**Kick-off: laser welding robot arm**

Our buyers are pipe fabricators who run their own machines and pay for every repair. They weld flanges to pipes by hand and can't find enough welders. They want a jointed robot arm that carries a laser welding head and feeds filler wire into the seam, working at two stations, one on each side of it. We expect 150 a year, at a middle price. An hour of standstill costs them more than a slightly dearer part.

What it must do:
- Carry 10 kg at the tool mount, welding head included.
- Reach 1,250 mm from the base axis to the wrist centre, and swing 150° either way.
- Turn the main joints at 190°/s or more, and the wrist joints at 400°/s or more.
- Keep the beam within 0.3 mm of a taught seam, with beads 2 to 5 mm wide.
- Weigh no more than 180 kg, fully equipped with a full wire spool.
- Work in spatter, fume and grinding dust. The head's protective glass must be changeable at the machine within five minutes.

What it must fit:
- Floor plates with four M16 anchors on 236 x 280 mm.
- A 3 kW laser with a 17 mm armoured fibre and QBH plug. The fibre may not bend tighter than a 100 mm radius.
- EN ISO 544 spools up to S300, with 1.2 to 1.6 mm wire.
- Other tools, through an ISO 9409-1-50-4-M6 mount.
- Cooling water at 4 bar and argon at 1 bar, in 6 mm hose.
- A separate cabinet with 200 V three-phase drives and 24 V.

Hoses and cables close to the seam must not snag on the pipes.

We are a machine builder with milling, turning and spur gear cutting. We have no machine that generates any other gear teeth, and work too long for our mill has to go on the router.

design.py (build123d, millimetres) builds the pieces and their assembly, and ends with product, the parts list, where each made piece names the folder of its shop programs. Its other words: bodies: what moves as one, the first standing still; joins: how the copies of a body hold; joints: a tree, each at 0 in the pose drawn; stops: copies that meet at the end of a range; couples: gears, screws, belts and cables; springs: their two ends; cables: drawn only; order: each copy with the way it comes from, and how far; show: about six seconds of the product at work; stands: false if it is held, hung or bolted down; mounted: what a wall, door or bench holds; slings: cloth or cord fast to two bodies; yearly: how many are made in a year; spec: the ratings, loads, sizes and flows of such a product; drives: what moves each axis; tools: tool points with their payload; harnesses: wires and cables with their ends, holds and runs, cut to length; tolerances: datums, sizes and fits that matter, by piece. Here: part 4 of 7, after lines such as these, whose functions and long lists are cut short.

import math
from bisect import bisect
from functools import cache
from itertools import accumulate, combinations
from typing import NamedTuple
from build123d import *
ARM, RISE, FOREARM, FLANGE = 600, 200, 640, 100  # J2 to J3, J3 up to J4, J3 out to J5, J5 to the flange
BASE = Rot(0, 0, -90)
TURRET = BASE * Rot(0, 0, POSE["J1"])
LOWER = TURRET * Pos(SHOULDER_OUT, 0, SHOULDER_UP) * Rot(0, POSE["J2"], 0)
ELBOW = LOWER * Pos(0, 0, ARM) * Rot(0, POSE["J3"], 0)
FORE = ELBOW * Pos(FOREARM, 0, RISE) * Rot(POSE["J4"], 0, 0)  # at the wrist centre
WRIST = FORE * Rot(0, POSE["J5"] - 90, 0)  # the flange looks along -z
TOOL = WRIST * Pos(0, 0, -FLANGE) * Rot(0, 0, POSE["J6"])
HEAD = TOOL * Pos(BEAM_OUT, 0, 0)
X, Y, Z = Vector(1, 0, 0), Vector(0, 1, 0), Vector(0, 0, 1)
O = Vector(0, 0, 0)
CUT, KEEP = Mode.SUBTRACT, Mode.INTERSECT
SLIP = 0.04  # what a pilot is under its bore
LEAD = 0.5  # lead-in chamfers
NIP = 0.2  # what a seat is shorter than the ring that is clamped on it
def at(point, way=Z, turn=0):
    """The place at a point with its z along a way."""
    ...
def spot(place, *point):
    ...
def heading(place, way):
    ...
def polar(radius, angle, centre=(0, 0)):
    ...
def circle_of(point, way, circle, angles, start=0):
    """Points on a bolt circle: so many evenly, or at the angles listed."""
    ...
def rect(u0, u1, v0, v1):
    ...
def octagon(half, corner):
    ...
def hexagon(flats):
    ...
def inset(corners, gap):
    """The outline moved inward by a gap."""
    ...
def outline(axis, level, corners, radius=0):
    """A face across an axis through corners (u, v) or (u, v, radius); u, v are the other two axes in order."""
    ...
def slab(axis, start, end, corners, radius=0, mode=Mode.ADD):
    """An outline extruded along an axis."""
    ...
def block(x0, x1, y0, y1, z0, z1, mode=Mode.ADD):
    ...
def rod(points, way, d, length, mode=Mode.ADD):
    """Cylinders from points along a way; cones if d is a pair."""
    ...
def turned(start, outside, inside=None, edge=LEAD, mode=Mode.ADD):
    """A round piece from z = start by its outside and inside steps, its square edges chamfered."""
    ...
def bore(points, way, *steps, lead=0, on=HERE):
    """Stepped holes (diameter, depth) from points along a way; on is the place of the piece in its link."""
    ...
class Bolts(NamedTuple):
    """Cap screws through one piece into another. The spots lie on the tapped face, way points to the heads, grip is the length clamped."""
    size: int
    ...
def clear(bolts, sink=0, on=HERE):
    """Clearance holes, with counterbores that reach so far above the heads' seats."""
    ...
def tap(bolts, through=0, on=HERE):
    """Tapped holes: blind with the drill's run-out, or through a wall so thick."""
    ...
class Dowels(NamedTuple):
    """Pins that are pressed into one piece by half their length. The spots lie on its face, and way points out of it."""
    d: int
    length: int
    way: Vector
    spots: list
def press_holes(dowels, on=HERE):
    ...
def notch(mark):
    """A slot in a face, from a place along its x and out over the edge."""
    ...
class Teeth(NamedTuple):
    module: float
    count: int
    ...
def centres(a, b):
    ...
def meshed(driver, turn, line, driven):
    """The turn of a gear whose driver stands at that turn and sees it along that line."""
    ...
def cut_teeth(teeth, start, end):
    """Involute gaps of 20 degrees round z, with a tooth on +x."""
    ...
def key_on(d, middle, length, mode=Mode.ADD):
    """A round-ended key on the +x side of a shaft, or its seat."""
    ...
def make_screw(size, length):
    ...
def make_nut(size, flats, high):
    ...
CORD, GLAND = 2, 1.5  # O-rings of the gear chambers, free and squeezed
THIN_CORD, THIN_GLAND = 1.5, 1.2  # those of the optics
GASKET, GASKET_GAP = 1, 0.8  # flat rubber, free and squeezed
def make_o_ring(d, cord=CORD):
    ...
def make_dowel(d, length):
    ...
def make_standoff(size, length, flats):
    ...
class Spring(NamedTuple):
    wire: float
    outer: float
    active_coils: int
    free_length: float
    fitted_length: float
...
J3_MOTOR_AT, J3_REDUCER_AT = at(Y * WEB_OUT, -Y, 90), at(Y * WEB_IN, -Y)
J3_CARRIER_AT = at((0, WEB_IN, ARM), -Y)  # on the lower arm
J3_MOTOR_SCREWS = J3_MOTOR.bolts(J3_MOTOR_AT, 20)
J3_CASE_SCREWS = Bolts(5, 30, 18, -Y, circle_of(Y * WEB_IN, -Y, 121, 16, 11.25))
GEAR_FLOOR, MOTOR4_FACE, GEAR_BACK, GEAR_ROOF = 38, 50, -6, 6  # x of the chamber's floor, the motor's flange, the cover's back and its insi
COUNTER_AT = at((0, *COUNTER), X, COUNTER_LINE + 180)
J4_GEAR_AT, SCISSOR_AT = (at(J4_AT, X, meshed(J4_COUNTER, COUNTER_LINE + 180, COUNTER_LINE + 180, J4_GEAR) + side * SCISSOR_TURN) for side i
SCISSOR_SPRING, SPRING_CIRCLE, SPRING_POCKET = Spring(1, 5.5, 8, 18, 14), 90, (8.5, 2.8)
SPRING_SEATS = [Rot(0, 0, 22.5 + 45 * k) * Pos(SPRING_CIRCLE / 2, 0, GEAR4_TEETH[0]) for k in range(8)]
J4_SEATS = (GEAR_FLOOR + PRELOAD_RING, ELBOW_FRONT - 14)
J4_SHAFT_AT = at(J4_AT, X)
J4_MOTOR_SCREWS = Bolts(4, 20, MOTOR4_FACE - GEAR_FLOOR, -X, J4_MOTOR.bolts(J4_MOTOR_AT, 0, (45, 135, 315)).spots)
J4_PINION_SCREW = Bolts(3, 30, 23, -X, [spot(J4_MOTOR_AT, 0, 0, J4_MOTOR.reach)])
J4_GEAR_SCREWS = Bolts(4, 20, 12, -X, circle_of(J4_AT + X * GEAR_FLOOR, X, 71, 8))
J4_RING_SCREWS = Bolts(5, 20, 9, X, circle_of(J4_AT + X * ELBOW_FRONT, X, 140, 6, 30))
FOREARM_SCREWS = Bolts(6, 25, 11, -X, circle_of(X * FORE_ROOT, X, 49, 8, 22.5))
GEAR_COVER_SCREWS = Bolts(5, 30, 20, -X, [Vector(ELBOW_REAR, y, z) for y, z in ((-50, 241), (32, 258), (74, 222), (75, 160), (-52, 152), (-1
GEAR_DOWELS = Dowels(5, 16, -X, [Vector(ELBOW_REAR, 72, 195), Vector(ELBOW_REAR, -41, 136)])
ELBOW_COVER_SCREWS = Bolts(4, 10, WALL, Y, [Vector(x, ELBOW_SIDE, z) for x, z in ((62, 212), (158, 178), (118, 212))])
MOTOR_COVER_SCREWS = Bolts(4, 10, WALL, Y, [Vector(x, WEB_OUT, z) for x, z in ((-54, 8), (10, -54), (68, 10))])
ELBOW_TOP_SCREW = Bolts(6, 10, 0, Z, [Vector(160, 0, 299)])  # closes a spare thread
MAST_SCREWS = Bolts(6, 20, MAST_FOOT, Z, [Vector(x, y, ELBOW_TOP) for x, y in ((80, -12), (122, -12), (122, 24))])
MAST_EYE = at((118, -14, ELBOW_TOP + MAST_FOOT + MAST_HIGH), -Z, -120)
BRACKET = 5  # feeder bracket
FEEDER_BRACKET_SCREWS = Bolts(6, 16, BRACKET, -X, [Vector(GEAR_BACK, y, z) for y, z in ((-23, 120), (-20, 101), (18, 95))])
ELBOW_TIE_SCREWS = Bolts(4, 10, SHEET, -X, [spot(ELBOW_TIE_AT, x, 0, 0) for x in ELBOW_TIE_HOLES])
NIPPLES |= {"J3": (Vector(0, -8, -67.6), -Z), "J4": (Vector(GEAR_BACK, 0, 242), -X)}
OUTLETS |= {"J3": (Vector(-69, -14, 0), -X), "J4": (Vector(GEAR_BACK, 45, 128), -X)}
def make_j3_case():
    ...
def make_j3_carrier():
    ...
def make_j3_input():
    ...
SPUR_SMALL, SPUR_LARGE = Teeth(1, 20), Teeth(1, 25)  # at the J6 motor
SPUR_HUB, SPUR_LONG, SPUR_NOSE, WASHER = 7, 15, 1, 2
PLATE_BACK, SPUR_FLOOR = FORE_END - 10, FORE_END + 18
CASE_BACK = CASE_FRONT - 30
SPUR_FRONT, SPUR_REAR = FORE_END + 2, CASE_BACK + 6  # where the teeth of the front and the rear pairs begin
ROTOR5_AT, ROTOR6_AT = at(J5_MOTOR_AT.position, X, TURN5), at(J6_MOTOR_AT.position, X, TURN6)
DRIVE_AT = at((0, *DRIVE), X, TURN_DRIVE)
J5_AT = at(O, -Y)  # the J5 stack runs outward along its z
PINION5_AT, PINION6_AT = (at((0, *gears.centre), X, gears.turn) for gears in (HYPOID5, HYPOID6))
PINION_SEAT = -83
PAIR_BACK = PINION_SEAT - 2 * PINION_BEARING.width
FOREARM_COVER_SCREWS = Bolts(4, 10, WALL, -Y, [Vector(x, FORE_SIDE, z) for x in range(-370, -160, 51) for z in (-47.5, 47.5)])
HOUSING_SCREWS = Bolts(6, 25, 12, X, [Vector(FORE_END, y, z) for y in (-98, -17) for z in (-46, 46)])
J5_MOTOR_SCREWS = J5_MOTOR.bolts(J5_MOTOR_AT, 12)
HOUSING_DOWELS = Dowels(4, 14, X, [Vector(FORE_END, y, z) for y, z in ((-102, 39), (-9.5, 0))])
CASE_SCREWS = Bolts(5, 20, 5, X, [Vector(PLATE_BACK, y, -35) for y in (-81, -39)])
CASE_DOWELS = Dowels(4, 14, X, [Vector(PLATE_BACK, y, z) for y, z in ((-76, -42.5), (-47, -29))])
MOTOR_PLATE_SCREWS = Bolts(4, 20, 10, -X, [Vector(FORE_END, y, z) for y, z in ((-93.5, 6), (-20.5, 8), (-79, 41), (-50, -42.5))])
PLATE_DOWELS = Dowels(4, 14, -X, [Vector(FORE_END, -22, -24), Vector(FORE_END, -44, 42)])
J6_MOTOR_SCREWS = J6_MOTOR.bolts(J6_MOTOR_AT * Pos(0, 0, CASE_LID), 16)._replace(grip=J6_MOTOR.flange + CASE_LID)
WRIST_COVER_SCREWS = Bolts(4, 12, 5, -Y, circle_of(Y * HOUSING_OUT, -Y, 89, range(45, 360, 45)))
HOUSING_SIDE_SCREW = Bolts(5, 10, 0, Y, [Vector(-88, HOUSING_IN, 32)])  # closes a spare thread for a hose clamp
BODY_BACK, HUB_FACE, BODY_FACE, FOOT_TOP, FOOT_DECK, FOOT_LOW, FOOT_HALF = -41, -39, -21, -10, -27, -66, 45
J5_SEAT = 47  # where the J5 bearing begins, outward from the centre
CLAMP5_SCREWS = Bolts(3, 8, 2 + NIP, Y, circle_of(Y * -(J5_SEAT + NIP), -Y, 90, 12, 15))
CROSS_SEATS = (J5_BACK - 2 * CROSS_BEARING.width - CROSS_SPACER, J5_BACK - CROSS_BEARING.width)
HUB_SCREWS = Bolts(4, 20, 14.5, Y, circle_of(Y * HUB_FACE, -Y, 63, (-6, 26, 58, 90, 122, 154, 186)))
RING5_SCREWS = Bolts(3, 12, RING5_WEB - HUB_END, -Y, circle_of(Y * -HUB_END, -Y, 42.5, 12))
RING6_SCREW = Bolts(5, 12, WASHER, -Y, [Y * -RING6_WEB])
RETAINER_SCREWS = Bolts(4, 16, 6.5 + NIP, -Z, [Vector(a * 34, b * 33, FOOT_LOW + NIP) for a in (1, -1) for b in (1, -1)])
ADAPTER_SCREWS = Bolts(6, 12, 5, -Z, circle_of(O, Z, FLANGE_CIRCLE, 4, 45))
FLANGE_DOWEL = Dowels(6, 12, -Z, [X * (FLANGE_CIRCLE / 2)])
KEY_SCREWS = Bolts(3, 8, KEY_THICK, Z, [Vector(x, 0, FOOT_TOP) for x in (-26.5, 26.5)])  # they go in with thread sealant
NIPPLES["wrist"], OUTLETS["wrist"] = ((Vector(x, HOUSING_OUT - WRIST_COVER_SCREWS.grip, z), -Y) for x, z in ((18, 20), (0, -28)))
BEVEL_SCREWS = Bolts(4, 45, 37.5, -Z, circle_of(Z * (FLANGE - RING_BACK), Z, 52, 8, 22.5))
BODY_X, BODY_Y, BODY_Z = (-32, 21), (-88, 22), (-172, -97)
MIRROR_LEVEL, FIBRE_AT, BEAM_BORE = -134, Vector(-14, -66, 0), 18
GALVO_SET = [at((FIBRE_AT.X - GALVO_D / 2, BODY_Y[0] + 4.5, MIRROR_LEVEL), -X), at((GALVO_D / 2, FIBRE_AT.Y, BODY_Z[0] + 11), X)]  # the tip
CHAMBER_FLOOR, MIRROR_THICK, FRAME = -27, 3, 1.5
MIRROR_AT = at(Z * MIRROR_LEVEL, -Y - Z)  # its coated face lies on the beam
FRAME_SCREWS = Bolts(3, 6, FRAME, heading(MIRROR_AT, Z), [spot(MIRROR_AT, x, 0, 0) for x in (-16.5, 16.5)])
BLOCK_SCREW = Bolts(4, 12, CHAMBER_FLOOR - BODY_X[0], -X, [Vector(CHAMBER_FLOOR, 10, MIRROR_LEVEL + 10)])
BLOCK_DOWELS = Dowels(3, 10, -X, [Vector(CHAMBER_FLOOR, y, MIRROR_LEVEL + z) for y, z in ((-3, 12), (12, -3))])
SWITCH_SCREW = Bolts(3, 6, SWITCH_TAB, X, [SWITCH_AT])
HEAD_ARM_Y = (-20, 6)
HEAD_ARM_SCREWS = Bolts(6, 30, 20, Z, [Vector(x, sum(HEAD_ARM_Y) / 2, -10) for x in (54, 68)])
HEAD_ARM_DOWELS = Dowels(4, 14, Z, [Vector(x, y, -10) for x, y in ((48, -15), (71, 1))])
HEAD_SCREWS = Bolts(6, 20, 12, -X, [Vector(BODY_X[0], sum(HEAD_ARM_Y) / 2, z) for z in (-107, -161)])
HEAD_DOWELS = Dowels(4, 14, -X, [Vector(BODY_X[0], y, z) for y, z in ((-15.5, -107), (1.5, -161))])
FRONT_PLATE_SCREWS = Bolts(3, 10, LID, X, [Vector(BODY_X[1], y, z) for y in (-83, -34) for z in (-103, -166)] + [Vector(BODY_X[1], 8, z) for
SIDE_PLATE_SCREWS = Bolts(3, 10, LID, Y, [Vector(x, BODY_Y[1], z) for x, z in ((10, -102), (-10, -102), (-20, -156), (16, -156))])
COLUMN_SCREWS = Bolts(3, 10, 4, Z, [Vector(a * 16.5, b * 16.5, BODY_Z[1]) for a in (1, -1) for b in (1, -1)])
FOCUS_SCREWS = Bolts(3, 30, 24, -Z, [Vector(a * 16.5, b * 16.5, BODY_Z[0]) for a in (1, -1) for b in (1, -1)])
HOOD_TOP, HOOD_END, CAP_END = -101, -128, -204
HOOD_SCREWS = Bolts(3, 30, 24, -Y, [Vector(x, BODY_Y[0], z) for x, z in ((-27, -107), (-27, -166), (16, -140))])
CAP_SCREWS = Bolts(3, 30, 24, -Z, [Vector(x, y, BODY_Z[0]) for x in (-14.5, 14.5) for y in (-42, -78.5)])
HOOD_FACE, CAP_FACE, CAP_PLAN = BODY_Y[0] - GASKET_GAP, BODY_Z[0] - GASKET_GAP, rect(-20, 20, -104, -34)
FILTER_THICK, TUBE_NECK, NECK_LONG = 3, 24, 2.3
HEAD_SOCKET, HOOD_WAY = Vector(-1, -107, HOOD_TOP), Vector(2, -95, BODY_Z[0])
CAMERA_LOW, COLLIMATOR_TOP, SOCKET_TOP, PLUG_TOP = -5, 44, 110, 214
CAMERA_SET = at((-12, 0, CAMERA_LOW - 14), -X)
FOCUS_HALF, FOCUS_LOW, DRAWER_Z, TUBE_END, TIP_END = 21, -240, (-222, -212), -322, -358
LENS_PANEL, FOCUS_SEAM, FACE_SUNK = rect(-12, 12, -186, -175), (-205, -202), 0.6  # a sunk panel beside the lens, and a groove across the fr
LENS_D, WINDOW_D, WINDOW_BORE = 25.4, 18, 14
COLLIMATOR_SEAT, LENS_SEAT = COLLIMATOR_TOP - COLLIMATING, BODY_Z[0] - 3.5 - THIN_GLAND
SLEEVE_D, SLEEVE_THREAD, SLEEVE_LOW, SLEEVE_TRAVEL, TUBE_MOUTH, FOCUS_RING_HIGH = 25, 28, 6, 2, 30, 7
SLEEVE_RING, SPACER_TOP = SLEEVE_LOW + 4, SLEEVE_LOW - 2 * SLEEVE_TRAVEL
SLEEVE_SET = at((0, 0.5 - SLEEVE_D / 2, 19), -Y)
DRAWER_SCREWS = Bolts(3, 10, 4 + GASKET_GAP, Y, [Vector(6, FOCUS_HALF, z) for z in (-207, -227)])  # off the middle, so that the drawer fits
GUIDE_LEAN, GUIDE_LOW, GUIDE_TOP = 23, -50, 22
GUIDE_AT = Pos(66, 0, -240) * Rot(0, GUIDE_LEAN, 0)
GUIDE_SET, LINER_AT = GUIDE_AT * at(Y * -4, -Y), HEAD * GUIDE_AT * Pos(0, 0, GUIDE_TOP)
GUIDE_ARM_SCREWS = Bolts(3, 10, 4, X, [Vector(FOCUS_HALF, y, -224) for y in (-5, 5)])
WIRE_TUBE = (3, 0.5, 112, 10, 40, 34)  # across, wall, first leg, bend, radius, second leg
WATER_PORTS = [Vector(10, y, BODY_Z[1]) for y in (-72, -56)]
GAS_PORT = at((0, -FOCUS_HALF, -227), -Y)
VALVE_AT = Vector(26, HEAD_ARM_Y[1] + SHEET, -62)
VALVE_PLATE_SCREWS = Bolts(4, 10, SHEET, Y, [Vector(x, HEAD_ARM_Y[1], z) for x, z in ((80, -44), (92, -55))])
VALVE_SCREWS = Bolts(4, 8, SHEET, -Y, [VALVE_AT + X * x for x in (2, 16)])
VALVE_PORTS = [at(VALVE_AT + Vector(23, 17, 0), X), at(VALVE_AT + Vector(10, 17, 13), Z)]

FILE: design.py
@cache
def make_galvo_cap():
    room = [(-14, -51), (14, -51), (14, -71), (8, -80), (8, -101), (-8, -101), (-8, -80), (-14, -71)]
    with BuildPart() as cap:
        slab("z", CAP_END, CAP_FACE, CAP_PLAN, 3)
        block(-20, 20, -104, -86, CAP_END, CAP_END + 7, CUT)  # it steps up under the hood
        slab("z", CAP_END + 7 + WALL, CAP_FACE, room, 6.5, CUT)
        clear(CAP_SCREWS, sink=8)
    return cap.part


@cache
def make_round_socket():
    with BuildPart() as socket:
        turned(-7, [(20, 0), (25, 4), (18, 14)])
    return socket.part


@cache
def make_head_socket():
    with BuildPart() as socket:
        turned(-7, [(18, -WALL - 2.5), (25, -WALL), (20, 4), (18, 14)])
    return socket.part


HEAD_PLUG_HIGH = 48


@cache
def make_head_plug():
    with BuildPart() as plug:
        turned(4, [(30, 22), ((28, 25), 40), ((22, 18), HEAD_PLUG_HIGH)], [(18, 14), (0, HEAD_PLUG_HIGH)], 1)
    return plug.part


@cache
def make_camera_column():
    with BuildPart() as column:
        slab("z", BODY_Z[1], BODY_Z[1] + COLUMN_SCREWS.grip, rect(-21, 21, -21, 21), 3)
        slab("z", BODY_Z[1], CAMERA_LOW, octagon(18, 9))
        bore(Z * CAMERA_LOW, -Z, (24, 42), (BEAM_BORE, CAMERA_LOW - BODY_Z[1]), lead=LEAD)
        bore(Z * BODY_Z[1], Z, (LENS_D + 0.1, FILTER_THICK + THIN_GLAND))
        bore(CAMERA_SET.position + X, -X, (4, 8))
        clear(COLUMN_SCREWS)
    return column.part


CAMERA_HIGH = 49


@cache
def make_camera():
    with BuildPart() as camera:
        slab("z", 0, CAMERA_HIGH, rect(-22, 22, -22, 22), 4)
        rod(O, -Z, 24 - SLIP, 40)  # its lens
        rod((-6, 8, CAMERA_HIGH), Z, 10, 12)  # M8 socket
        for x in (-10, 0, 10):  # cooling grooves
            for y in (-22, 21):
                block(x - 1.5, x + 1.5, y, y + 1, 6, CAMERA_HIGH - 6, CUT)
        for z in (3, CAMERA_HIGH - 3.6):  # the seams of its end caps
            block(-23, 23, -23, 23, z, z + 0.6, CUT)
            slab("z", z, z + 0.6, rect(-21.4, 21.4, -21.4, 21.4), 3.4)
    return camera.part


@cache
def make_collimator_tube():
    with BuildPart() as tube:
        turned(BODY_Z[1] - 10, [(26, BODY_Z[1] - NECK_LONG), (TUBE_NECK, BODY_Z[1]), (30, SLEEVE_LOW), (34, TUBE_MOUTH)],
               [(BEAM_BORE, COLLIMATOR_SEAT), (20.1, SPACER_TOP - 14), (20.5, SPACER_TOP - 10), (22, SPACER_TOP), (SLEEVE_D, TUBE_MOUTH)])
        bore(SLEEVE_SET.position, -Y, (4, 6))
    return tube.part


@cache
def make_focus_sleeve():
    d, waist, reach = SLEEVE_D - 0.02, SLEEVE_SET.position.Z, SLEEVE_TRAVEL + 2
    with BuildPart() as sleeve:  # the set screw bears in the waist, whose ends limit the travel
        turned(SLEEVE_LOW, [(d, SLEEVE_RING - 1), (SLEEVE_D - 2 * THIN_GLAND, SLEEVE_RING + 1), (d, waist - reach), (SLEEVE_D - 1, waist + reach), (d, TUBE_MOUTH + SLEEVE_TRAVEL),
                            (SLEEVE_THREAD, COLLIMATOR_TOP)], [(17, COLLIMATOR_TOP - 15), (20.5, COLLIMATOR_TOP - 11.5), (22, COLLIMATOR_TOP)], 0.2)
    return sleeve.part


@cache
def make_focus_ring():
    with BuildPart() as ring:
        turned(0, [(36, FOCUS_RING_HIGH)], [(SLEEVE_THREAD, FOCUS_RING_HIGH)], 0)
        rod(circle_of(O, Z, 40, 12), Z, 6, FOCUS_RING_HIGH, CUT)
    return ring.part


LENS_RIM = COLLIMATOR_SEAT + 3
SPACER_SLOTS = [at(Z * SPACER_TOP, Z, turn) * Pos(6, 0, 0) for turn in (0, 180)]  # for a lens spanner


@cache
def make_lens_spacer():
    with BuildPart() as spacer:  # it is screwed down on the collimating lens's O-ring
        turned(LENS_RIM + THIN_GLAND, [(19.8, SPACER_TOP - 7), (22, SPACER_TOP)], [(17, SPACER_TOP)], 0.2)
        for slot in SPACER_SLOTS:
            notch(slot)
    return spacer.part


@cache
def make_lens(d, thick, rise):
    with BuildPart() as lens:
        turned(0, [(d, thick - rise), *([((d - 3, d / 2), thick - rise / 4), ((d / 2, 1), thick)] if rise else [])], edge=0)
    return lens.part


# Two clamps, back to back on one screw, hang the head's lines on the fibre socket
SOCKET_D = 33

SOCKET_CLIP = at(FIBRE_AT + Vector(clip_eye(SOCKET_D).X, clip_eye(SOCKET_D).Z, COLLIMATOR_TOP + 33), -Y, 180)
HEAD_CLIP = at(SOCKET_CLIP.position, Y, 100)
HEAD_CLIP_SCREW = Bolts(6, 12, 2 * CLIP_LEGS, Y, [spot(SOCKET_CLIP, Z * CLIP_LEGS)])


@cache
def make_fibre_socket():
    top = COLLIMATOR_TOP
    with BuildPart() as socket:
        turned(top - 9, [(22, top), (34, top + 14), (30, top + 22), (SOCKET_D, top + 44), (28, SOCKET_TOP)], [(15.5, SOCKET_TOP)])
    return socket.part


@cache
def make_fibre_plug():
    with BuildPart() as plug:
        turned(COLLIMATOR_TOP, [(15.5, SOCKET_TOP), (24, 122), (26, 125), (24, 162), (26, 165), (23, 202), (25, 205), (21, PLUG_TOP)])
    return plug.part


@cache
def make_focus_block():
    with BuildPart() as housing:
        slab("z", FOCUS_LOW, BODY_Z[0], rect(-FOCUS_HALF, FOCUS_HALF, -FOCUS_HALF, FOCUS_HALF), 3)
        slab("y", -12, FOCUS_HALF, rect(-12, 12, *DRAWER_Z), 4.5, CUT)
        slab("y", FOCUS_HALF - FACE_SUNK, FOCUS_HALF, LENS_PANEL, 4.5, CUT)
        block(FOCUS_HALF - FACE_SUNK, FOCUS_HALF, -FOCUS_HALF, FOCUS_HALF, *FOCUS_SEAM, CUT)
        bore(Z * BODY_Z[0], -Z, (LENS_D + 0.1, BODY_Z[0] - LENS_SEAT), (WINDOW_BORE, BODY_Z[0] - FOCUS_LOW))
        bore(Z * FOCUS_LOW, Z, (18, 10), (17, 12))
        bore(GAS_PORT.position, Y, (5, 6), (4.2, 15))
        clear(FOCUS_SCREWS, sink=44)
        tap(DRAWER_SCREWS)
        tap(GUIDE_ARM_SCREWS)
    return housing.part


WINDOW_RING = (14.5, WINDOW_D + 0.4, 3)  # pressed into the drawer, it keeps the glass and seals on the block
WINDOW_LEVEL, DRAWER_FACE = DRAWER_Z[1] - 5.6, rect(-16, 16, -232, -202)


@cache
def make_drawer_gasket():
    with BuildPart() as gasket:
        slab("y", FOCUS_HALF, FOCUS_HALF + GASKET, DRAWER_FACE, 5)
        slab("y", FOCUS_HALF, FOCUS_HALF + GASKET, inset(rect(-12, 12, *DRAWER_Z), -0.2), 4.5, CUT)
        clear(DRAWER_SCREWS)
    return gasket.part


@cache
def make_window_drawer():
    with BuildPart() as drawer:
        slab("y", FOCUS_HALF + GASKET_GAP, FOCUS_HALF + DRAWER_SCREWS.grip, DRAWER_FACE, 5)
        slab("y", -12, FOCUS_HALF + GASKET_GAP, inset(rect(-12, 12, *DRAWER_Z), 0.15), 4.4)
        slab("y", FOCUS_HALF, FOCUS_HALF + DRAWER_SCREWS.grip + 4, inset(rect(-10, 10, *DRAWER_Z), 1.5), 3)  # grip
        bore(Z * DRAWER_Z[1], -Z, (WINDOW_D + 0.1, DRAWER_Z[1] - WINDOW_LEVEL), (WINDOW_BORE, 10))
        clear(DRAWER_SCREWS)
    return drawer.part


@cache
def make_nozzle_tube():
    with BuildPart() as tube:
        turned(TUBE_END, [((18, 26), TUBE_END + 14), (26, FOCUS_LOW - 14), ((26, 38), FOCUS_LOW - 2), (38, FOCUS_LOW), (16.5, FOCUS_LOW + 2), (18, FOCUS_LOW + 9)],
               [(12, TUBE_END + 16), (11, FOCUS_LOW + 9)])
    return tube.part


@cache
def make_nozzle_tip():
    with BuildPart() as tip:
        turned(TIP_END, [((8, 14), TIP_END + 16), (14, TUBE_END), (10.5, TUBE_END + 2), (12, TUBE_END + 14)], [((6, 8), TUBE_END + 14)])  # the bore widens upward with the beam
    return tip.part


@cache
def make_guide_arm():
    eye = [spot(GUIDE_AT, x, 0, z) for x, z in ((-12, -5), (8, -5), (8, 5), (-20, 5))]
    foot = FOCUS_HALF + GUIDE_ARM_SCREWS.grip
    with BuildPart() as arm:
        slab("y", -9, 9, [(FOCUS_HALF, -219), (FOCUS_HALF, -240), (42, -235, 12), *((p.X, p.Z) for p in eye[1:3]), (eye[3].X, eye[3].Z, 12), (foot, -232, 3.5), (foot, -219)])
        bore(spot(GUIDE_AT, 0, 0, 5), heading(GUIDE_AT, -Z), (8, 12))
        bore(GUIDE_AT.position, -Y, (4, 9))
        clear(GUIDE_ARM_SCREWS)
    return arm.part


@cache
def make_wire_holder():
    with BuildPart() as holder:
        turned(GUIDE_LOW, [(8 - SLIP, -40), (6, -10), (8 - SLIP, 5), (12, GUIDE_TOP)], [(3.1, GUIDE_TOP - 8), (4.2, GUIDE_TOP - 6), (5, GUIDE_TOP)])
    return holder.part


@cache
def make_wire_tube():
    d, wall, first, angle, radius, second = WIRE_TUBE
    with BuildPart() as tube:
        with BuildLine(Plane.XZ) as path:
            leg = Line((0, 0), (0, -first))
            bend = JernArc(leg @ 1, leg % 1, radius, -angle)
            Line(bend @ 1, bend @ 1 + (bend % 1) * second)
        with BuildSketch() as ring:
            Circle(d / 2)
            Circle(d / 2 - wall, mode=CUT)
        sweep(ring.sketch, path.line)
    return tube.part


@cache
def make_valve_plate():
    with BuildPart() as plate:
        slab("y", HEAD_ARM_Y[1], VALVE_AT.Y, [(20, -70), (20, -54), (56, -54), (80, -34), (102, -54), (88, -70)], 4)
        clear(VALVE_PLATE_SCREWS)
        clear(VALVE_SCREWS)
    return plate.part


@cache
def make_gas_valve():
    x, y, z = VALVE_AT
    with BuildPart() as valve:
        slab("y", y, y + 26, rect(x - 4, x + 23, z - 13, z + 13), 2)
        slab("x", x - 26, x - 4, rect(y + 2, y + 24, z - 14, z + 14), 6)  # coil
        slab("y", y + 24, y + 39, rect(x - 25, x - 11, z - 7, z + 7), 2)  # its socket
        rod((x + 6, y + 13, z - 13), -Z, 10, 11)  # manual override
        for port in VALVE_PORTS:
            bore(port.position, heading(port, -Z), (5, 6), (2.5, 13))
        tap(VALVE_SCREWS)
    return valve.part


# ================================================================ wire feeder, on the elbow
FEED_X, FEED_Y, FEED_FACE, FEED_BACK = -128, -11, 4, 32  # the wire runs along x, straight into the J4 bore and beside the cables in it
FEED_IN, FEED_OUT = -208, -68
FEED_SIDES = ("front", "rear")
ROLL_D, ROLL_GEAR, ROLL_LONG = 30, Teeth(1, 36), 20
GROOVE_TOP, GROOVE_FLOOR, GROOVE_DEEP = 1.7, 0.7, 1.2  # the rolls' V grooves take wire of 1.2 to 1.6, which stands 0.1 to 0.8 out of them; finer wire has rolls of its own
WIRE_D, WIRE_PROUD = 1.2, 0.1
FEED_LEVEL = RISE + WIRE_D / 2 - WIRE_PROUD - ROLL_D / 2
FEED_AT = at((FEED_X, FEED_FACE - 1, FEED_LEVEL), -Y)
ROLLS_AT = [FEED_AT * Pos(*polar(centres(SPUR_SMALL, ROLL_GEAR), line)) * Rot(0, 0, meshed(SPUR_SMALL, 0, line, ROLL_GEAR)) for line in (0, 180)]
ROLL_SCREWS = Bolts(5, 12, WASHER, -Y, [spot(place, 0, 0, ROLL_LONG + 0.2) for place in ROLLS_AT])
FEEDER_LOW, FEEDER_TOP, KNOB_LOW, KNOB_OUT, KNOB_LEAN, ARMS_SIDE = 104, 262, 256, 45, 10, FEED_Y - 18
FEEDER_SCREWS = Bolts(6, 16, BRACKET, Y, [Vector(x, FEED_BACK, 118) for x in (-84, -132)])
ARMS_THICK, KNOB_RECESS, KNOB_STUD, KNOB_STUD_LONG, KNOB_TRAVEL = 12, 10, 20, 80, (-3, 4)
KNOBS = [Pos(FEED_X + side * KNOB_OUT, ARMS_SIDE + ARMS_THICK / 2, KNOB_LOW) * Rot(0, -side * KNOB_LEAN, 0) for side in (1, -1)]
# Each pressure arm swings on a pin of the feeder and carries a ball bearing as its roll. Its knob sets a spring on the arm's tail from 13 to 107 N,
# which the arm doubles on the wire; a finger lifts the arm to a stop pin for threading
PRESSURE_SPRING, PRESSURE_ROLL = Spring(1.6, 11, 6, 27, 22), Bearing("BEARING 6200", 10, 30, 9, 17, 32)
PIVOT_OUT, PIVOT_UP, PIVOT_D, PIVOT_EYE, ARM_LIFT, LIFT_PIN, STUD_HOLE = 8.5, 238, 8, 15, 5, 6, 7.5
ARMS_BACK, PRESSURE_LEVEL = ARMS_SIDE + ARMS_THICK, FEED_LEVEL + ROLL_D + WIRE_PROUD
PIVOTS = [at((FEED_X + side * PIVOT_OUT, ARMS_BACK, PIVOT_UP), Y * -side) for side in (1, -1)]  # a turn about their z lifts the arm
LIFT_PINS = [Vector(FEED_X + side * x, FEED_FACE, z) for side in (1, -1) for x, z in [polar(16, ARM_LIFT, polar((PIVOT_EYE + LIFT_PIN) / 2, 90 + ARM_LIFT, (PIVOT_OUT, PIVOT_UP)))]]
PRESSURE_ROLLS = [at((place.position.X, FEED_Y - PRESSURE_ROLL.width / 2, PRESSURE_LEVEL), Y) for place in ROLLS_AT]
PRESSURE_SEATS = [knob * Pos(0, 0, KNOB_RECESS - PRESSURE_SPRING.fitted_length) for knob in KNOBS]
PIVOT_SCREWS = Bolts(5, 12, WASHER, -Y, [place.position - Y * (ARMS_THICK + 0.1) for place in PIVOTS])
AXLE_SCREWS = [Bolts(5, 12, WASHER + NIP, Y, [spot(place, Z * (PRESSURE_ROLL.width - NIP))]) for place in PRESSURE_ROLLS]
FEEDER_MOTOR = Vector(-126, FEED_BACK, 228)
FEEDER_MOTOR_LONG = 108
FEEDER_MOTOR_SCREWS = Bolts(5, 30, 22, -Y, circle_of(FEEDER_MOTOR, Y, 50, 2))  # behind the pressure arms
ROLL_GUARD = 1.5  # sheet over the gears and rolls
ROLL_GUARD_PATH = [(FEED_FACE - ROLL_GUARD / 2, 140), (FEED_FACE - ROLL_GUARD / 2, 163), (ARMS_SIDE - 2, 163), (ARMS_SIDE - 2, RISE + 12)]
ROLL_GUARD_SCREWS = Bolts(4, 8, ROLL_GUARD, -Y, [Vector(FEED_X + x, FEED_FACE, 148) for x in (-30, 30)])
BRACKET_PATH = [(GEAR_BACK - BRACKET / 2, -32), (GEAR_BACK - BRACKET / 2, FEED_BACK + BRACKET / 2), (-188, FEED_BACK + BRACKET / 2)]
CONDUIT_SHANK, CONDUIT_END, INLET_END = 30, 225, 44
INLET_AT, COLLET_AT, COLLET_END = ELBOW * at((FEED_IN, FEED_Y, RISE), -X), ELBOW * at((FEED_OUT, FEED_Y, RISE), X), 7


@cache
def make_feeder_bracket():
    with BuildPart() as bracket:
        strip(BRACKET_PATH, BRACKET, 88, 135, "z")
        clear(FEEDER_BRACKET_SCREWS)
        clear(FEEDER_SCREWS)
    return bracket.part


@cache
def make_roll_guard():
    with BuildPart() as guard:
        strip(ROLL_GUARD_PATH, ROLL_GUARD, FEED_X - 54, FEED_X + 54, "x")
        clear(ROLL_GUARD_SCREWS)
    return guard.part


@cache
def make_feeder_body():
    with BuildPart() as frame:
        slab("y", FEED_FACE, FEED_BACK, [(FEED_OUT - 4, FEEDER_LOW), (FEED_OUT - 4, 225), (-44, 246), (-60, FEEDER_TOP), (-160, FEEDER_TOP), (FEED_IN - 4, 205), (FEED_IN - 4, 176), (-192, 136), (-180, FEEDER_LOW)], 5)
        slab("y", FEED_FACE + 5, FEED_BACK, rect(FEED_OUT - 24, 0, 136, 224), 8, CUT)  # the gear case ends here, and leaves room for the J4 cables
        for x0, x1 in ((FEED_IN, FEED_IN + 32), (FEED_OUT - 12, FEED_OUT)):  # wire guides
            slab("y", ARMS_SIDE, FEED_FACE, rect(x0, x1, RISE - 11, RISE + 11), 3)
        for pivot, knob in zip(PIVOTS, KNOBS):  # the pressure arms' pins, and the threads for the knobs' studs
            rod(pivot.position + Y * 0.1, Y, 13, FEED_FACE - ARMS_BACK)
            rod(pivot.position + Y * 0.1, -Y, PIVOT_D - SLIP, ARMS_THICK + 0.2)
            bore(spot(knob, Z * (KNOB_STUD - KNOB_STUD_LONG)), heading(knob, Z), (6, 18))
        rod(LIFT_PINS, -Y, LIFT_PIN, FEED_FACE - ARMS_SIDE)
        for place in ROLLS_AT:  # the rolls' pins
            rod(spot(place, 0, 0, -1), -Y, 16, 0.9)
            rod(spot(place, 0, 0, -1), -Y, 10 - SLIP, ROLL_LONG + 1.2)
        bore(FEEDER_MOTOR, -Y, (36, 4))
        bore(spot(FEED_AT, 0, 0, -1), Y, (8.1, 8), (40, 24))
        bore((FEED_IN, FEED_Y, RISE), X, (10, 14), (2, 33))
        bore((FEED_OUT, FEED_Y, RISE), -X, (10, 9), (2, 13))
        for x, z in ((-79, 251), (-166, 166)):  # the gear case's own screws
            add(at((x, FEED_BACK, z), Y) * make_screw(5, 10))
        clear(FEEDER_MOTOR_SCREWS, sink=14)
        for bolts in (ROLL_SCREWS, FEEDER_SCREWS, PIVOT_SCREWS, ROLL_GUARD_SCREWS):
            tap(bolts)
    return frame.part


@cache
def make_front_pressure_arm():
    pivot, axle, seat, eye = PIVOTS[0].position, PRESSURE_ROLLS[0].position, PRESSURE_SEATS[0], PIVOT_EYE / 2
    tail = [(p.X, p.Z, r) for x, z, r in ((-8, 0, 0), (8, 0, 2), (8, -7, 2), (-8, -7, 4)) for p in [spot(seat, x, 0, z)]]
    with BuildPart() as arm:
        slab("y", ARMS_SIDE, ARMS_BACK, [(pivot.X - eye, pivot.Z + eye, 7), (axle.X + 4, pivot.Z + eye, 4), *tail, (axle.X + 9, axle.Z - 8, 7), (axle.X - 6, axle.Z - 8, 7), (pivot.X - eye, pivot.Z - 4, 7)])
        rod(axle, -Y, 14, axle.Y - ARMS_BACK)
        rod(axle, Y, PRESSURE_ROLL.bore - SLIP, PRESSURE_ROLL.width - NIP)
        bore(pivot, -Y, (PIVOT_D, ARMS_THICK))
        bore(seat.position, heading(seat, -Z), (STUD_HOLE, 7))
        tap(AXLE_SCREWS[0])
    return arm.part


@cache
def make_rear_pressure_arm():
    with BuildPart() as arm:
        mirror(make_front_pressure_arm(), Plane.YZ.offset(FEED_X))
    return arm.part


@cache
def make_feeder_motor():
    with BuildPart() as motor:
        turned(-4, [(36, 0), (69, 5), (66, 74), (69, 80), (64, FEEDER_MOTOR_LONG)], edge=1.5)
        tap(FEEDER_MOTOR_SCREWS, on=at(FEEDER_MOTOR, Y))
    return motor.part


@cache
def make_feeder_shaft():
    with BuildPart() as shaft:  # with the worm wheel
        turned(-24.9, [(39, -9.1), (7.98, SPUR_LONG)], edge=0.3)
        key_on(8, 7, 10)
    return shaft.part


@cache
def make_feed_roll():
    groove, root = FEED_AT.position.Y - FEED_Y, ROLL_D - 2 * GROOVE_DEEP
    with BuildPart() as roll:
        turned(0, [(ROLL_GEAR.tip, 8), (ROLL_D, groove - GROOVE_TOP / 2), ((ROLL_D, root), groove - GROOVE_FLOOR / 2), (root, groove + GROOVE_FLOOR / 2),
                   ((root, ROLL_D), groove + GROOVE_TOP / 2), (ROLL_D, ROLL_LONG)], [(10, ROLL_LONG)], 0.3)
        cut_teeth(ROLL_GEAR, 0, 8)
    return roll.part


@cache
def make_knob_stud():
    return make_dowel(6, KNOB_STUD_LONG)


@cache
def make_feeder_knob():
    with BuildPart() as knob:
        turned(0, [((17, 21), 12), (21, 30)], [(12, KNOB_RECESS), (6, KNOB_STUD - KNOB_TRAVEL[0]), (0, 30)], 1)
        rod(circle_of(Z * 10, Z, 23, 8), Z, 4, 21, CUT)
    return knob.part


@cache
def make_feeder_inlet():
    with BuildPart() as inlet:
        turned(-12, [(10, 0), (18, 16), (14, INLET_END)], [(4, INLET_END)])
    return inlet.part


@cache
def make_liner_collet():
    with BuildPart() as collet:
        turned(-8, [(10, 5), (11, COLLET_END)], edge=0)
        slab("z", 0, 4, hexagon(13))
        bore(Z * COLLET_END, -Z, (6, 13), (2, 16))
    return collet.part


@cache
def make_conduit_end():
    coils = [step for z in range(140, CONDUIT_END, 5) for step in (((11, 14), z + 2.5), ((14, 11), z + 5))]
    with BuildPart() as end:
        turned(0, [(12 - SLIP, CONDUIT_SHANK), (15, 66), (17, 140), *coils], [(4, CONDUIT_END)])
    return end.part


# ================================================================ spool, on the turret
SPOOL_AT = at((-144, TABLE_SIDE + SPOOL_PLATE, 384), Y)
SPOOL_D, SPOOL_FROM, SPOOL_WIDE, SPOOL_BORE, SPOOL_HUB, SPOOL_WEB, COIL_D = 270, 36, 100, 50.5, 140, 7, 250
# The holder takes EN ISO 544 spools up to S300: bore 50.5 to 53, 300 across, 103 wide
SPOOL_TO = SPOOL_FROM + SPOOL_WIDE
SPINDLE_SCREWS = Bolts(6, 20, SPOOL_PLATE, -Y, circle_of(SPOOL_AT.position, Y, 46, 4, 45))
# The brake plate slides in the spindle, and a pin keeps it from turning. The knob sets its spring: 70 N as drawn, for a drag of 1.4 N m
BRAKE_PAD, BRAKE_SQUEEZE, BRAKE_SPRING = 6, 0.5, Spring(2.2, 18, 6, 35, 28)
BRAKE_FACE = SPOOL_TO - 8 + BRAKE_PAD - BRAKE_SQUEEZE
SPINDLE_D, SPINDLE_END, STEM_D, STEM_FLOOR = SPOOL_BORE - 0.3, 112, 25, 80
STUD_FOOT, STUD_LONG, KNOB_LONG = STEM_FLOOR - 16, 90, 21
BRAKE_PIN = Dowels(6, 40, Y, [spot(SPOOL_AT, 19, 0, SPINDLE_END)])
BRAKE_STUD = Bolts(8, STEM_FLOOR - STUD_FOOT, 0, Z, [Z * STEM_FLOOR])
GUARD_AT, GUARD_R, GUARD_THICK, GUARD_WIDE, GUARD_LEGS = SPOOL_AT * Rot(0, 0, 13), 154, 3, (8, 128), (101, 142)
GUARD_BAR = (-101, -71, -GUARD_R - GUARD_THICK - 12, -GUARD_R - GUARD_THICK)
GUARD_BARS = [GUARD_AT, GUARD_AT * Pos(-106, 0, 0) * Rot(0, 0, 180)]  # one on each leg; the lower lies behind the spool
GUARD_BAR_SCREWS = Bolts(5, 20, SPOOL_PLATE, -Y, [spot(bar, x, GUARD_BAR[2] + 6, 0) for bar in GUARD_BARS for x in (-95, -82)])
GUARD_SCREWS = [Bolts(4, 10, GUARD_THICK, heading(bar, Y), [spot(bar, -88, GUARD_BAR[3], z) for z in (26, 60)]) for bar in GUARD_BARS]
POST_AT, POST_D, POST_LONG = at((-286, SPOOL_AT.position.Y, 574), Y), 20, 108
POST_EYE = SPOOL_FROM + SPOOL_WIDE / 2
POST_SCREW = Bolts(8, 25, SPOOL_PLATE, -Y, [POST_AT.position])
POST_CLAMP = Bolts(8, 20, 4.02, Y, [spot(POST_AT, 0, 0, POST_LONG)])
CONDUIT_END_AT = TURRET * at(spot(POST_AT, 0, CONDUIT_SHANK - POST_D / 2, POST_EYE))


@cache
def make_spool_plate():
    corners = [(-8, 298), (-8, 528), (-22, 543), (-82, 499, 30), (-130, 524, 60), (-248, 619), (-287, 608), (-330, 572), (-326, 534), (-205, 490, 30), (-195, 350, 30),
               (-224, 227), (-181, 217), (-162, 298, 20)]
    with BuildPart() as plate:
        slab("y", TABLE_SIDE, TABLE_SIDE + SPOOL_PLATE, corners, 6)
        for bolts in (SPOOL_PLATE_SCREWS, SPINDLE_SCREWS, GUARD_BAR_SCREWS, POST_SCREW):
            clear(bolts)
    return plate.part


@cache
def make_spindle():
    with BuildPart() as spindle:
        turned(0, [(64, SPOOL_FROM), (SPINDLE_D, SPINDLE_END)], [(0, STEM_FLOOR), (STEM_D, SPINDLE_END)], 1)
        tap(SPINDLE_SCREWS, on=SPOOL_AT)
        tap(BRAKE_STUD)
        press_holes(BRAKE_PIN, on=SPOOL_AT)
    return spindle.part


@cache
def make_brake_plate():
    top = BRAKE_FACE + 6
    with BuildPart() as plate:
        turned(STEM_FLOOR + 5, [(STEM_D - 0.2, SPINDLE_END + 3), (SPINDLE_D, BRAKE_FACE), (74, top)], [(9, BRAKE_FACE - BRAKE_SPRING.fitted_length), (BRAKE_SPRING.outer + 1, top)], 1)
        bore(BRAKE_PIN.spots, Y, (BRAKE_PIN.d + 0.2, 23), on=SPOOL_AT)
    return plate.part


@cache
def make_brake_knob():
    with BuildPart() as knob:
        turned(0, [(BRAKE_SPRING.outer + 0.5, 6.8), ((44, 38), KNOB_LONG)], [(BRAKE_STUD.size, KNOB_LONG)])
    return knob.part


@cache
def make_stud(size, length):
    with BuildPart() as stud:
        turned(-length, [(size, 0)])
    return stud.part


@cache
def make_spool():
    with BuildPart() as spool:
        turned(0, [(SPOOL_D, SPOOL_WEB), (SPOOL_HUB, SPOOL_WIDE - SPOOL_WEB), (SPOOL_D, SPOOL_WIDE)], [(SPOOL_BORE, SPOOL_WIDE - 8), (SPOOL_HUB - 8, SPOOL_WIDE)], 1)
        fields = [polar(r, side * (5 - math.degrees(1.2 / r))) for r, side in ((SPOOL_HUB / 2, -1), (SPOOL_D / 2 - 4, -1), (SPOOL_D / 2 - 4, 1), (SPOOL_HUB / 2, 1))]
        add([Rot(0, 0, 10 * k) * Solid.extrude(outline("z", z, fields), Z * 4) for k in range(36) for z in (0, SPOOL_WIDE - 4)], mode=CUT)  # between the ribs
    return spool.part


@cache
def make_spool_guard():
    with BuildPart() as guard:
        with BuildSketch(Plane.XY.offset(GUARD_WIDE[0])) as edge:
            Circle(GUARD_R + GUARD_THICK)
            Circle(GUARD_R, mode=CUT)
            split(bisect_by=Plane.YZ)
            for side, leg in zip((-1, 1), GUARD_LEGS):
                add(outline("z", 0, rect(-leg, 0, *sorted((side * GUARD_R, side * (GUARD_R + GUARD_THICK))))))
        extrude(edge.sketch, GUARD_WIDE[1] - GUARD_WIDE[0])
        for bolts in GUARD_SCREWS:
            clear(bolts, on=GUARD_AT)
    return guard.part


@cache
def make_guard_bar():
    with BuildPart() as bar:
        block(*GUARD_BAR, 0, 70)
        tap(GUARD_BAR_SCREWS, on=GUARD_AT)
        tap(GUARD_SCREWS[0], through=12, on=GUARD_AT)
    return bar.part


@cache
def make_conduit_post():
    with BuildPart() as post:
        turned(0, [(POST_D, POST_LONG)], edge=1)
        rod((0, -POST_D, POST_EYE), Y, 12, 2 * POST_D, CUT)
        tap(POST_SCREW, on=POST_AT)
        tap(POST_CLAMP, through=POST_LONG - POST_EYE, on=POST_AT)
    return post.part


@cache
def make_encoder_board():
    with BuildPart() as board:
        slab("z", 0, BOARD_THICK, rect(-BOARD_SIZE[0] / 2, BOARD_SIZE[0] / 2, -BOARD_SIZE[1] / 2, BOARD_SIZE[1] / 2))
        bore([Vector(a * BOARD_HOLES[0] / 2, b * BOARD_HOLES[1] / 2) for a in (1, -1) for b in (1, -1)], Z, (3.2, BOARD_THICK))
    return board.part


# ================================================================ fasteners
# Cap screws are of class 12.9. Screws and nuts are set with thread locker, which also seals those that reach into a gear chamber
# Those through plastics, those of window drawer and wire guide, and the spool brake's knob have a dry nylon patch in its place
# The flat faces of the J4 and wrist gear chambers (gear cover, seal ring, motors, motor plate, hub, clamped bearing rings) are closed with flange sealant
ARM_CLIP_SCREWS = clip_screws(ARM_CLIPS)
TABLE_CLIP_SCREW, STAY_CLIP_SCREW, GUIDE_CLIP_SCREW = (clip_screws([place]) for place in (TABLE_CLIP, STAY_CLIP, GUIDE_CLIP))
MAST_EYE_SCREW = eye_screw(MAST_EYE)
FASTENED = [  # body, link, screws
    ("base", BASE, [TUBE_SCREWS, J1_CARRIER_SCREWS, BASE_STOP_SCREWS, BOARD_SCREWS, BRIDGE_SCREWS, PLATE_SCREWS, SOCKET_SCREWS, BATTERY_SCREWS, BATTERY_LID_SCREWS, EARTH_SCREW,
                    BASE_EARTH_SCREW, PAN_SCREWS]),
    ("J1 input", TURRET, [J1_WHEEL_SCREWS]),
    ("turret", TURRET, [J1_CASE_SCREWS, J1_MOTOR_SCREWS, TURRET_STOP_SCREWS, J2_MOTOR_SCREWS, J2_CASE_SCREWS, STOP_SCREWS["J2"], SHOULDER_SCREWS, TURRET_TIE_SCREWS, SPOOL_PLATE_SCREWS, SPINDLE_SCREWS,
                        GUARD_BAR_SCREWS, *GUARD_SCREWS, POST_SCREW, POST_CLAMP, TABLE_CLIP_SCREW, STAY_SCREWS, STAY_CLIP_SCREW]),
    ("lower arm", LOWER, [J2_ARM_SCREWS, J3_ARM_SCREWS, CAP2_SCREWS, CAP3_SCREWS, GUIDE_SCREWS, ARM_CLIP_SCREWS, GUIDE_CLIP_SCREW, FIBRE_CLAMP_SCREWS, ARM_EARTH_SCREW]),
    ("elbow", ELBOW, [J3_MOTOR_SCREWS, J3_CASE_SCREWS, STOP_SCREWS["J3"], J4_MOTOR_SCREWS, J4_RING_SCREWS, GEAR_COVER_SCREWS, ELBOW_COVER_SCREWS, MOTOR_COVER_SCREWS, MAST_SCREWS, MAST_EYE_SCREW,
                      ELBOW_TIE_SCREWS, FEEDER_BRACKET_SCREWS, FEEDER_SCREWS, FEEDER_MOTOR_SCREWS, ROLL_SCREWS, PIVOT_SCREWS, ROLL_GUARD_SCREWS, ELBOW_TOP_SCREW]),
    *((f"{side} pressure arm", ELBOW, [bolts]) for side, bolts in zip(FEED_SIDES, AXLE_SCREWS)),
    ("J4 rotor", ELBOW, [J4_PINION_SCREW]),
    ("forearm", ELBOW, [J4_GEAR_SCREWS]),
    ("forearm", FORE, [FOREARM_SCREWS, FOREARM_COVER_SCREWS, HOUSING_SCREWS, J5_MOTOR_SCREWS, J6_MOTOR_SCREWS, CASE_SCREWS, MOTOR_PLATE_SCREWS, WRIST_COVER_SCREWS, CLAMP5_SCREWS,
                       HOUSING_SIDE_SCREW]),
    ("wrist", WRIST, [HUB_SCREWS, RING5_SCREWS, RETAINER_SCREWS, KEY_SCREWS]),
    ("J6 cross shaft", WRIST, [RING6_SCREW]),
    ("tool", TOOL, [BEVEL_SCREWS, ADAPTER_SCREWS, HEAD_ARM_SCREWS, VALVE_PLATE_SCREWS, VALVE_SCREWS]),
    ("tool", HEAD, [HEAD_SCREWS, FRONT_PLATE_SCREWS, SIDE_PLATE_SCREWS, COLUMN_SCREWS, FOCUS_SCREWS, HOOD_SCREWS, CAP_SCREWS, DRAWER_SCREWS, GUIDE_ARM_SCREWS, FRAME_SCREWS, BLOCK_SCREW,
                    SWITCH_SCREW, HEAD_CLIP_SCREW])]
SCREWS = {}  # by size and length: body, set and place of each copy
for owner, link, sets in FASTENED:
    for bolts in sets:
        SCREWS.setdefault(bolts[:2], []).extend((owner, bolts, link * at(p + bolts.way * bolts.grip, bolts.way)) for p in bolts.spots)

PINNED = [  # body, link, dowels
    ("turret", TURRET, [STOP_DOWELS["J2"], BRAKE_PIN]),
    ("elbow", ELBOW, [STOP_DOWELS["J3"], GEAR_DOWELS]),
    ("forearm", FORE, [PLATE_DOWELS, CASE_DOWELS, HOUSING_DOWELS]),
    ("tool", TOOL, [FLANGE_DOWEL, HEAD_ARM_DOWELS]),
    ("tool", HEAD, [HEAD_DOWELS, BLOCK_DOWELS])]
DOWELS = {}
for owner, link, sets in PINNED:
    for pins in sets:
        DOWELS.setdefault(pins[:2], []).extend((owner, pins, link * at(p - pins.way * (pins.length / 2), pins.way)) for p in pins.spots)


def spur_set(place):
    return place * at((0, 4, SPUR_LONG - SPUR_HUB / 2), Y)


SMALL_SPURS, LARGE_SPUR = [FORE * ROTOR6_AT * Pos(0, 0, SPUR_REAR - CASE_BACK), ELBOW * FEED_AT], FORE * DRIVE_AT * Pos(0, 0, SPUR_REAR)
FRONT_PINIONS = [FORE * ROTOR5_AT * Pos(0, 0, SPUR_FRONT - PLATE_BACK), FORE * DRIVE_AT * Pos(0, 0, SPUR_FRONT)]
FRONT_WHEELS = [FORE * place * Pos(0, 0, SPUR_FRONT) for place in (PINION5_AT, PINION6_AT)]
SET_TIPS = {3: [spur_set(place) for place in (*SMALL_SPURS, *FRONT_PINIONS, LARGE_SPUR)],
            4: [HEAD * place for place in (*GALVO_SET, CAMERA_SET, GUIDE_SET, Pos(FIBRE_AT) * SLEEVE_SET)],
            5: [TURRET * J1_PINION_AT * at((0, J1_MOTOR.shaft / 2, J1_PINION_SET), Y)]}
PINIONS = [FORE * PINION5_AT, FORE * PINION6_AT]
PINION_BEARINGS = [place * Pos(0, 0, x) for place in PINIONS for x in (PINION_SEAT - PINION_BEARING.width, PAIR_BACK)]
BEARINGS_698 = [ELBOW * COUNTER_AT * Pos(0, 0, -1), *(FORE * DRIVE_AT * Pos(0, 0, x) for x in (CASE_BACK + 22, PLATE_BACK))]
CROSS_BEARINGS = [WRIST * J5_AT * Pos(0, 0, z) for z in CROSS_SEATS]
J4_BEARINGS = [ELBOW * J4_SHAFT_AT * Pos(0, 0, x) for x in J4_SEATS]
J5_BEARING_AT, J6_BEARING_AT = FORE * J5_AT * Pos(0, 0, J5_SEAT), WRIST * Pos(0, 0, FOOT_LOW)
SCISSOR_SPRINGS = [ELBOW * J4_GEAR_AT * seat * at(Y * (-SCISSOR_SPRING.fitted_length / 2), Y) for seat in SPRING_SEATS]
ARC_STOPS_AT = {"J2": TURRET * ARC_STOPS["J2"].place, "J3": ELBOW * ARC_STOPS["J3"].place}
ARC_PADS = [ARC_STOPS_AT[axis] * pad for axis, stop in ARC_STOPS.items() for pad in stop.pads]
LARGE_CLIPS = [*(LOWER * place for place in (*ARM_CLIPS, GUIDE_CLIP)), TURRET * TABLE_CLIP]
WASHERS = [(WRIST, RING6_SCREW), *((ELBOW, bolts) for bolts in (ROLL_SCREWS, PIVOT_SCREWS, *AXLE_SCREWS))]
NIPPLES_AT, OUTLETS_AT = ([link * at(*port) for link, port in zip((TURRET, TURRET, ELBOW, ELBOW, FORE), ports.values())] for ports in (NIPPLES, OUTLETS))
FITTINGS = [*(HEAD * at(p) for p in WATER_PORTS), HEAD * GAS_PORT, *(TOOL * port for port in VALVE_PORTS)]
OPTIC_RINGS = [Pos(0, 0, BODY_Z[0] - THIN_GLAND / 2), MIRROR_AT * Pos(0, 0, -MIRROR_THICK - THIN_GLAND / 2), Pos(0, 0, BODY_Z[1] + THIN_GLAND / 2), Pos(FIBRE_AT + Z * SLEEVE_RING)]

if __name__ == "__main__":
    assembly = Compound(children=[
        BASE * make_base(),  # Base-1
        BASE * make_connector_plate(),  # Connector plate-1
        BASE * at(POWER_SOCKET, -X) * make_heavy_socket(),  # Power socket-1
        BASE * at(SIGNAL_SOCKET, -X) * make_heavy_socket(),  # Signal socket-1
        BASE * at(BATTERY_BOX, -X) * make_battery_box(),  # Battery box-1
        BASE * at(BATTERY_BOX, -X) * make_battery_lid(),  # Battery lid-1
        *[BASE * at(BATTERY_BOX, -X) * Pos(p) * make_cell() for p in CELL_SPOTS],  # Cell
        BASE * at(PROCESS_SOCKET, -X) * make_round_socket(),  # Process socket-1
        *[place * make_socket_nut() for place in (BASE * at(PROCESS_SOCKET + X * PLATE, X), HEAD * Pos(HEAD_SOCKET))],  # Socket nut
        *[BASE * at(p, -X, 30) * make_hose_union() for p in UNIONS],  # Hose union
        BASE * at(EARTH_STUD - X * PLATE, -X) * make_nut(5, 8, 4.7),  # Earth nut-1
        BASE * make_cable_pan(),  # Cable pan-1
        BASE * make_base_tie_bridge(),  # Base tie bridge-1
        BASE * BOARD_AT * make_encoder_board(),  # Encoder board-1
        *[BASE * at(p, -Z) * make_standoff(3, BOARD_STAND, 5.5) for p in BOARD_POSTS.spots],  # Board standoff
        BASE * make_cable_tube(),  # Cable tube-1
        BASE * make_j1_carrier(),  # J1 reducer carrier-1
        TURRET * make_j1_case(),  # J1 reducer case-1
        TURRET * make_j1_input(),  # J1 reducer input-1
        TURRET * J1_WHEEL_AT * make_j1_centre_gear(),  # J1 centre gear-1
        TURRET * J1_PINION_AT * make_j1_pinion(),  # J1 pinion-1
        TURRET * J1_MOTOR_AT * make_motor_stator(J1_MOTOR),  # J1 motor stator-1
        TURRET * J1_MOTOR_AT * make_motor_brake(J1_MOTOR),  # J1 motor brake-1
        TURRET * J1_MOTOR_AT * make_motor_encoder(J1_MOTOR),  # J1 motor encoder-1
        TURRET * J1_PINION_AT * make_motor_rotor(J1_MOTOR),  # J1 motor rotor-1
        TURRET * make_turret(),  # Turret-1
        TURRET * TURRET_TIE_AT * make_turret_tie_bracket(),  # Turret tie bracket-1
        TURRET * Pos(0, 0, TABLE_LOW - GLAND / 2) * make_o_ring(J1_RING),  # O-ring 186x2-1
        TURRET * J1_MOTOR_AT * MOTOR_RING * make_o_ring(J1_MOTOR.pilot - 2 * CORD),  # O-ring 91x2-1
        TURRET * at(Z * (GEAR_WELL_TOP + 6), -Z) * make_shaft_seal(*TUBE_SEAL),  # J1 tube seal-1
        BASE * Pos(0, 0, TUBE_RING_LOW + CORD / 2) * make_o_ring(TUBE_D),  # O-ring 50x2-1
        TURRET * J2_REDUCER_AT * Pos(0, 0, GLAND / 2) * make_o_ring(J2_PILOT + CORD),  # O-ring 128x2-1
        *[place * make_o_ring(J3_PILOT + CORD) for place in (TURRET * J2_MOTOR_AT * MOTOR_RING, ELBOW * J3_REDUCER_AT * Pos(0, 0, GLAND / 2))],  # O-ring 106x2
        ELBOW * J3_MOTOR_AT * MOTOR_RING * make_o_ring(J3_MOTOR.pilot - 2 * CORD),  # O-ring 66x2-1
        TURRET * J2_REDUCER_AT * make_j2_case(),  # J2 reducer case-1
        LOWER * J2_CARRIER_AT * make_j2_carrier(),  # J2 reducer carrier-1
        TURRET * J2_MOTOR_AT * make_j2_input(),  # J2 reducer input-1
        TURRET * J2_MOTOR_AT * make_motor_stator(J2_MOTOR),  # J2 motor stator-1
        TURRET * J2_MOTOR_AT * make_motor_brake(J2_MOTOR),  # J2 motor brake-1
        TURRET * J2_MOTOR_AT * make_motor_encoder(J2_MOTOR),  # J2 motor encoder-1
        TURRET * J2_MOTOR_AT * make_motor_rotor(J2_MOTOR),  # J2 motor rotor-1
        *[TURRET * at(p, Y) * make_standoff(4, COVER_POST, 7) for p in SHOULDER_POSTS.spots],  # Cover standoff
        TURRET * make_shoulder_cover(),  # Shoulder cover-1
        LOWER * make_lower_arm(),  # Lower arm-1
        LOWER * CORE_HOLES[0][0] * make_core_plug(CORE_HOLES[0][1]),  # Large core plug-1
        LOWER * CORE_HOLES[1][0] * make_core_plug(CORE_HOLES[1][1]),  # Small core plug-1
        LOWER * CAP2_AT * make_j2_hub_cap(),  # J2 hub cap-1
        LOWER * CAP3_AT * make_j3_hub_cap(),  # J3 hub cap-1
        LOWER * make_cable_bracket(),  # Cable bracket-1
        *[LOWER * FIBRE_CLAMP_AT * Rot(0, turn, 0) * make_fibre_clamp_half() for turn in (0, 180)],  # Fibre clamp half
        ELBOW * J3_REDUCER_AT * make_j3_case(),  # J3 reducer case-1
        LOWER * J3_CARRIER_AT * make_j3_carrier(),  # J3 reducer carrier-1
        ELBOW * J3_MOTOR_AT * make_j3_input(),  # J3 reducer input-1
        ELBOW * J3_MOTOR_AT * make_motor_stator(J3_MOTOR),  # J3 motor stator-1
        ELBOW * J3_MOTOR_AT * make_motor_brake(J3_MOTOR),  # J3 motor brake-1
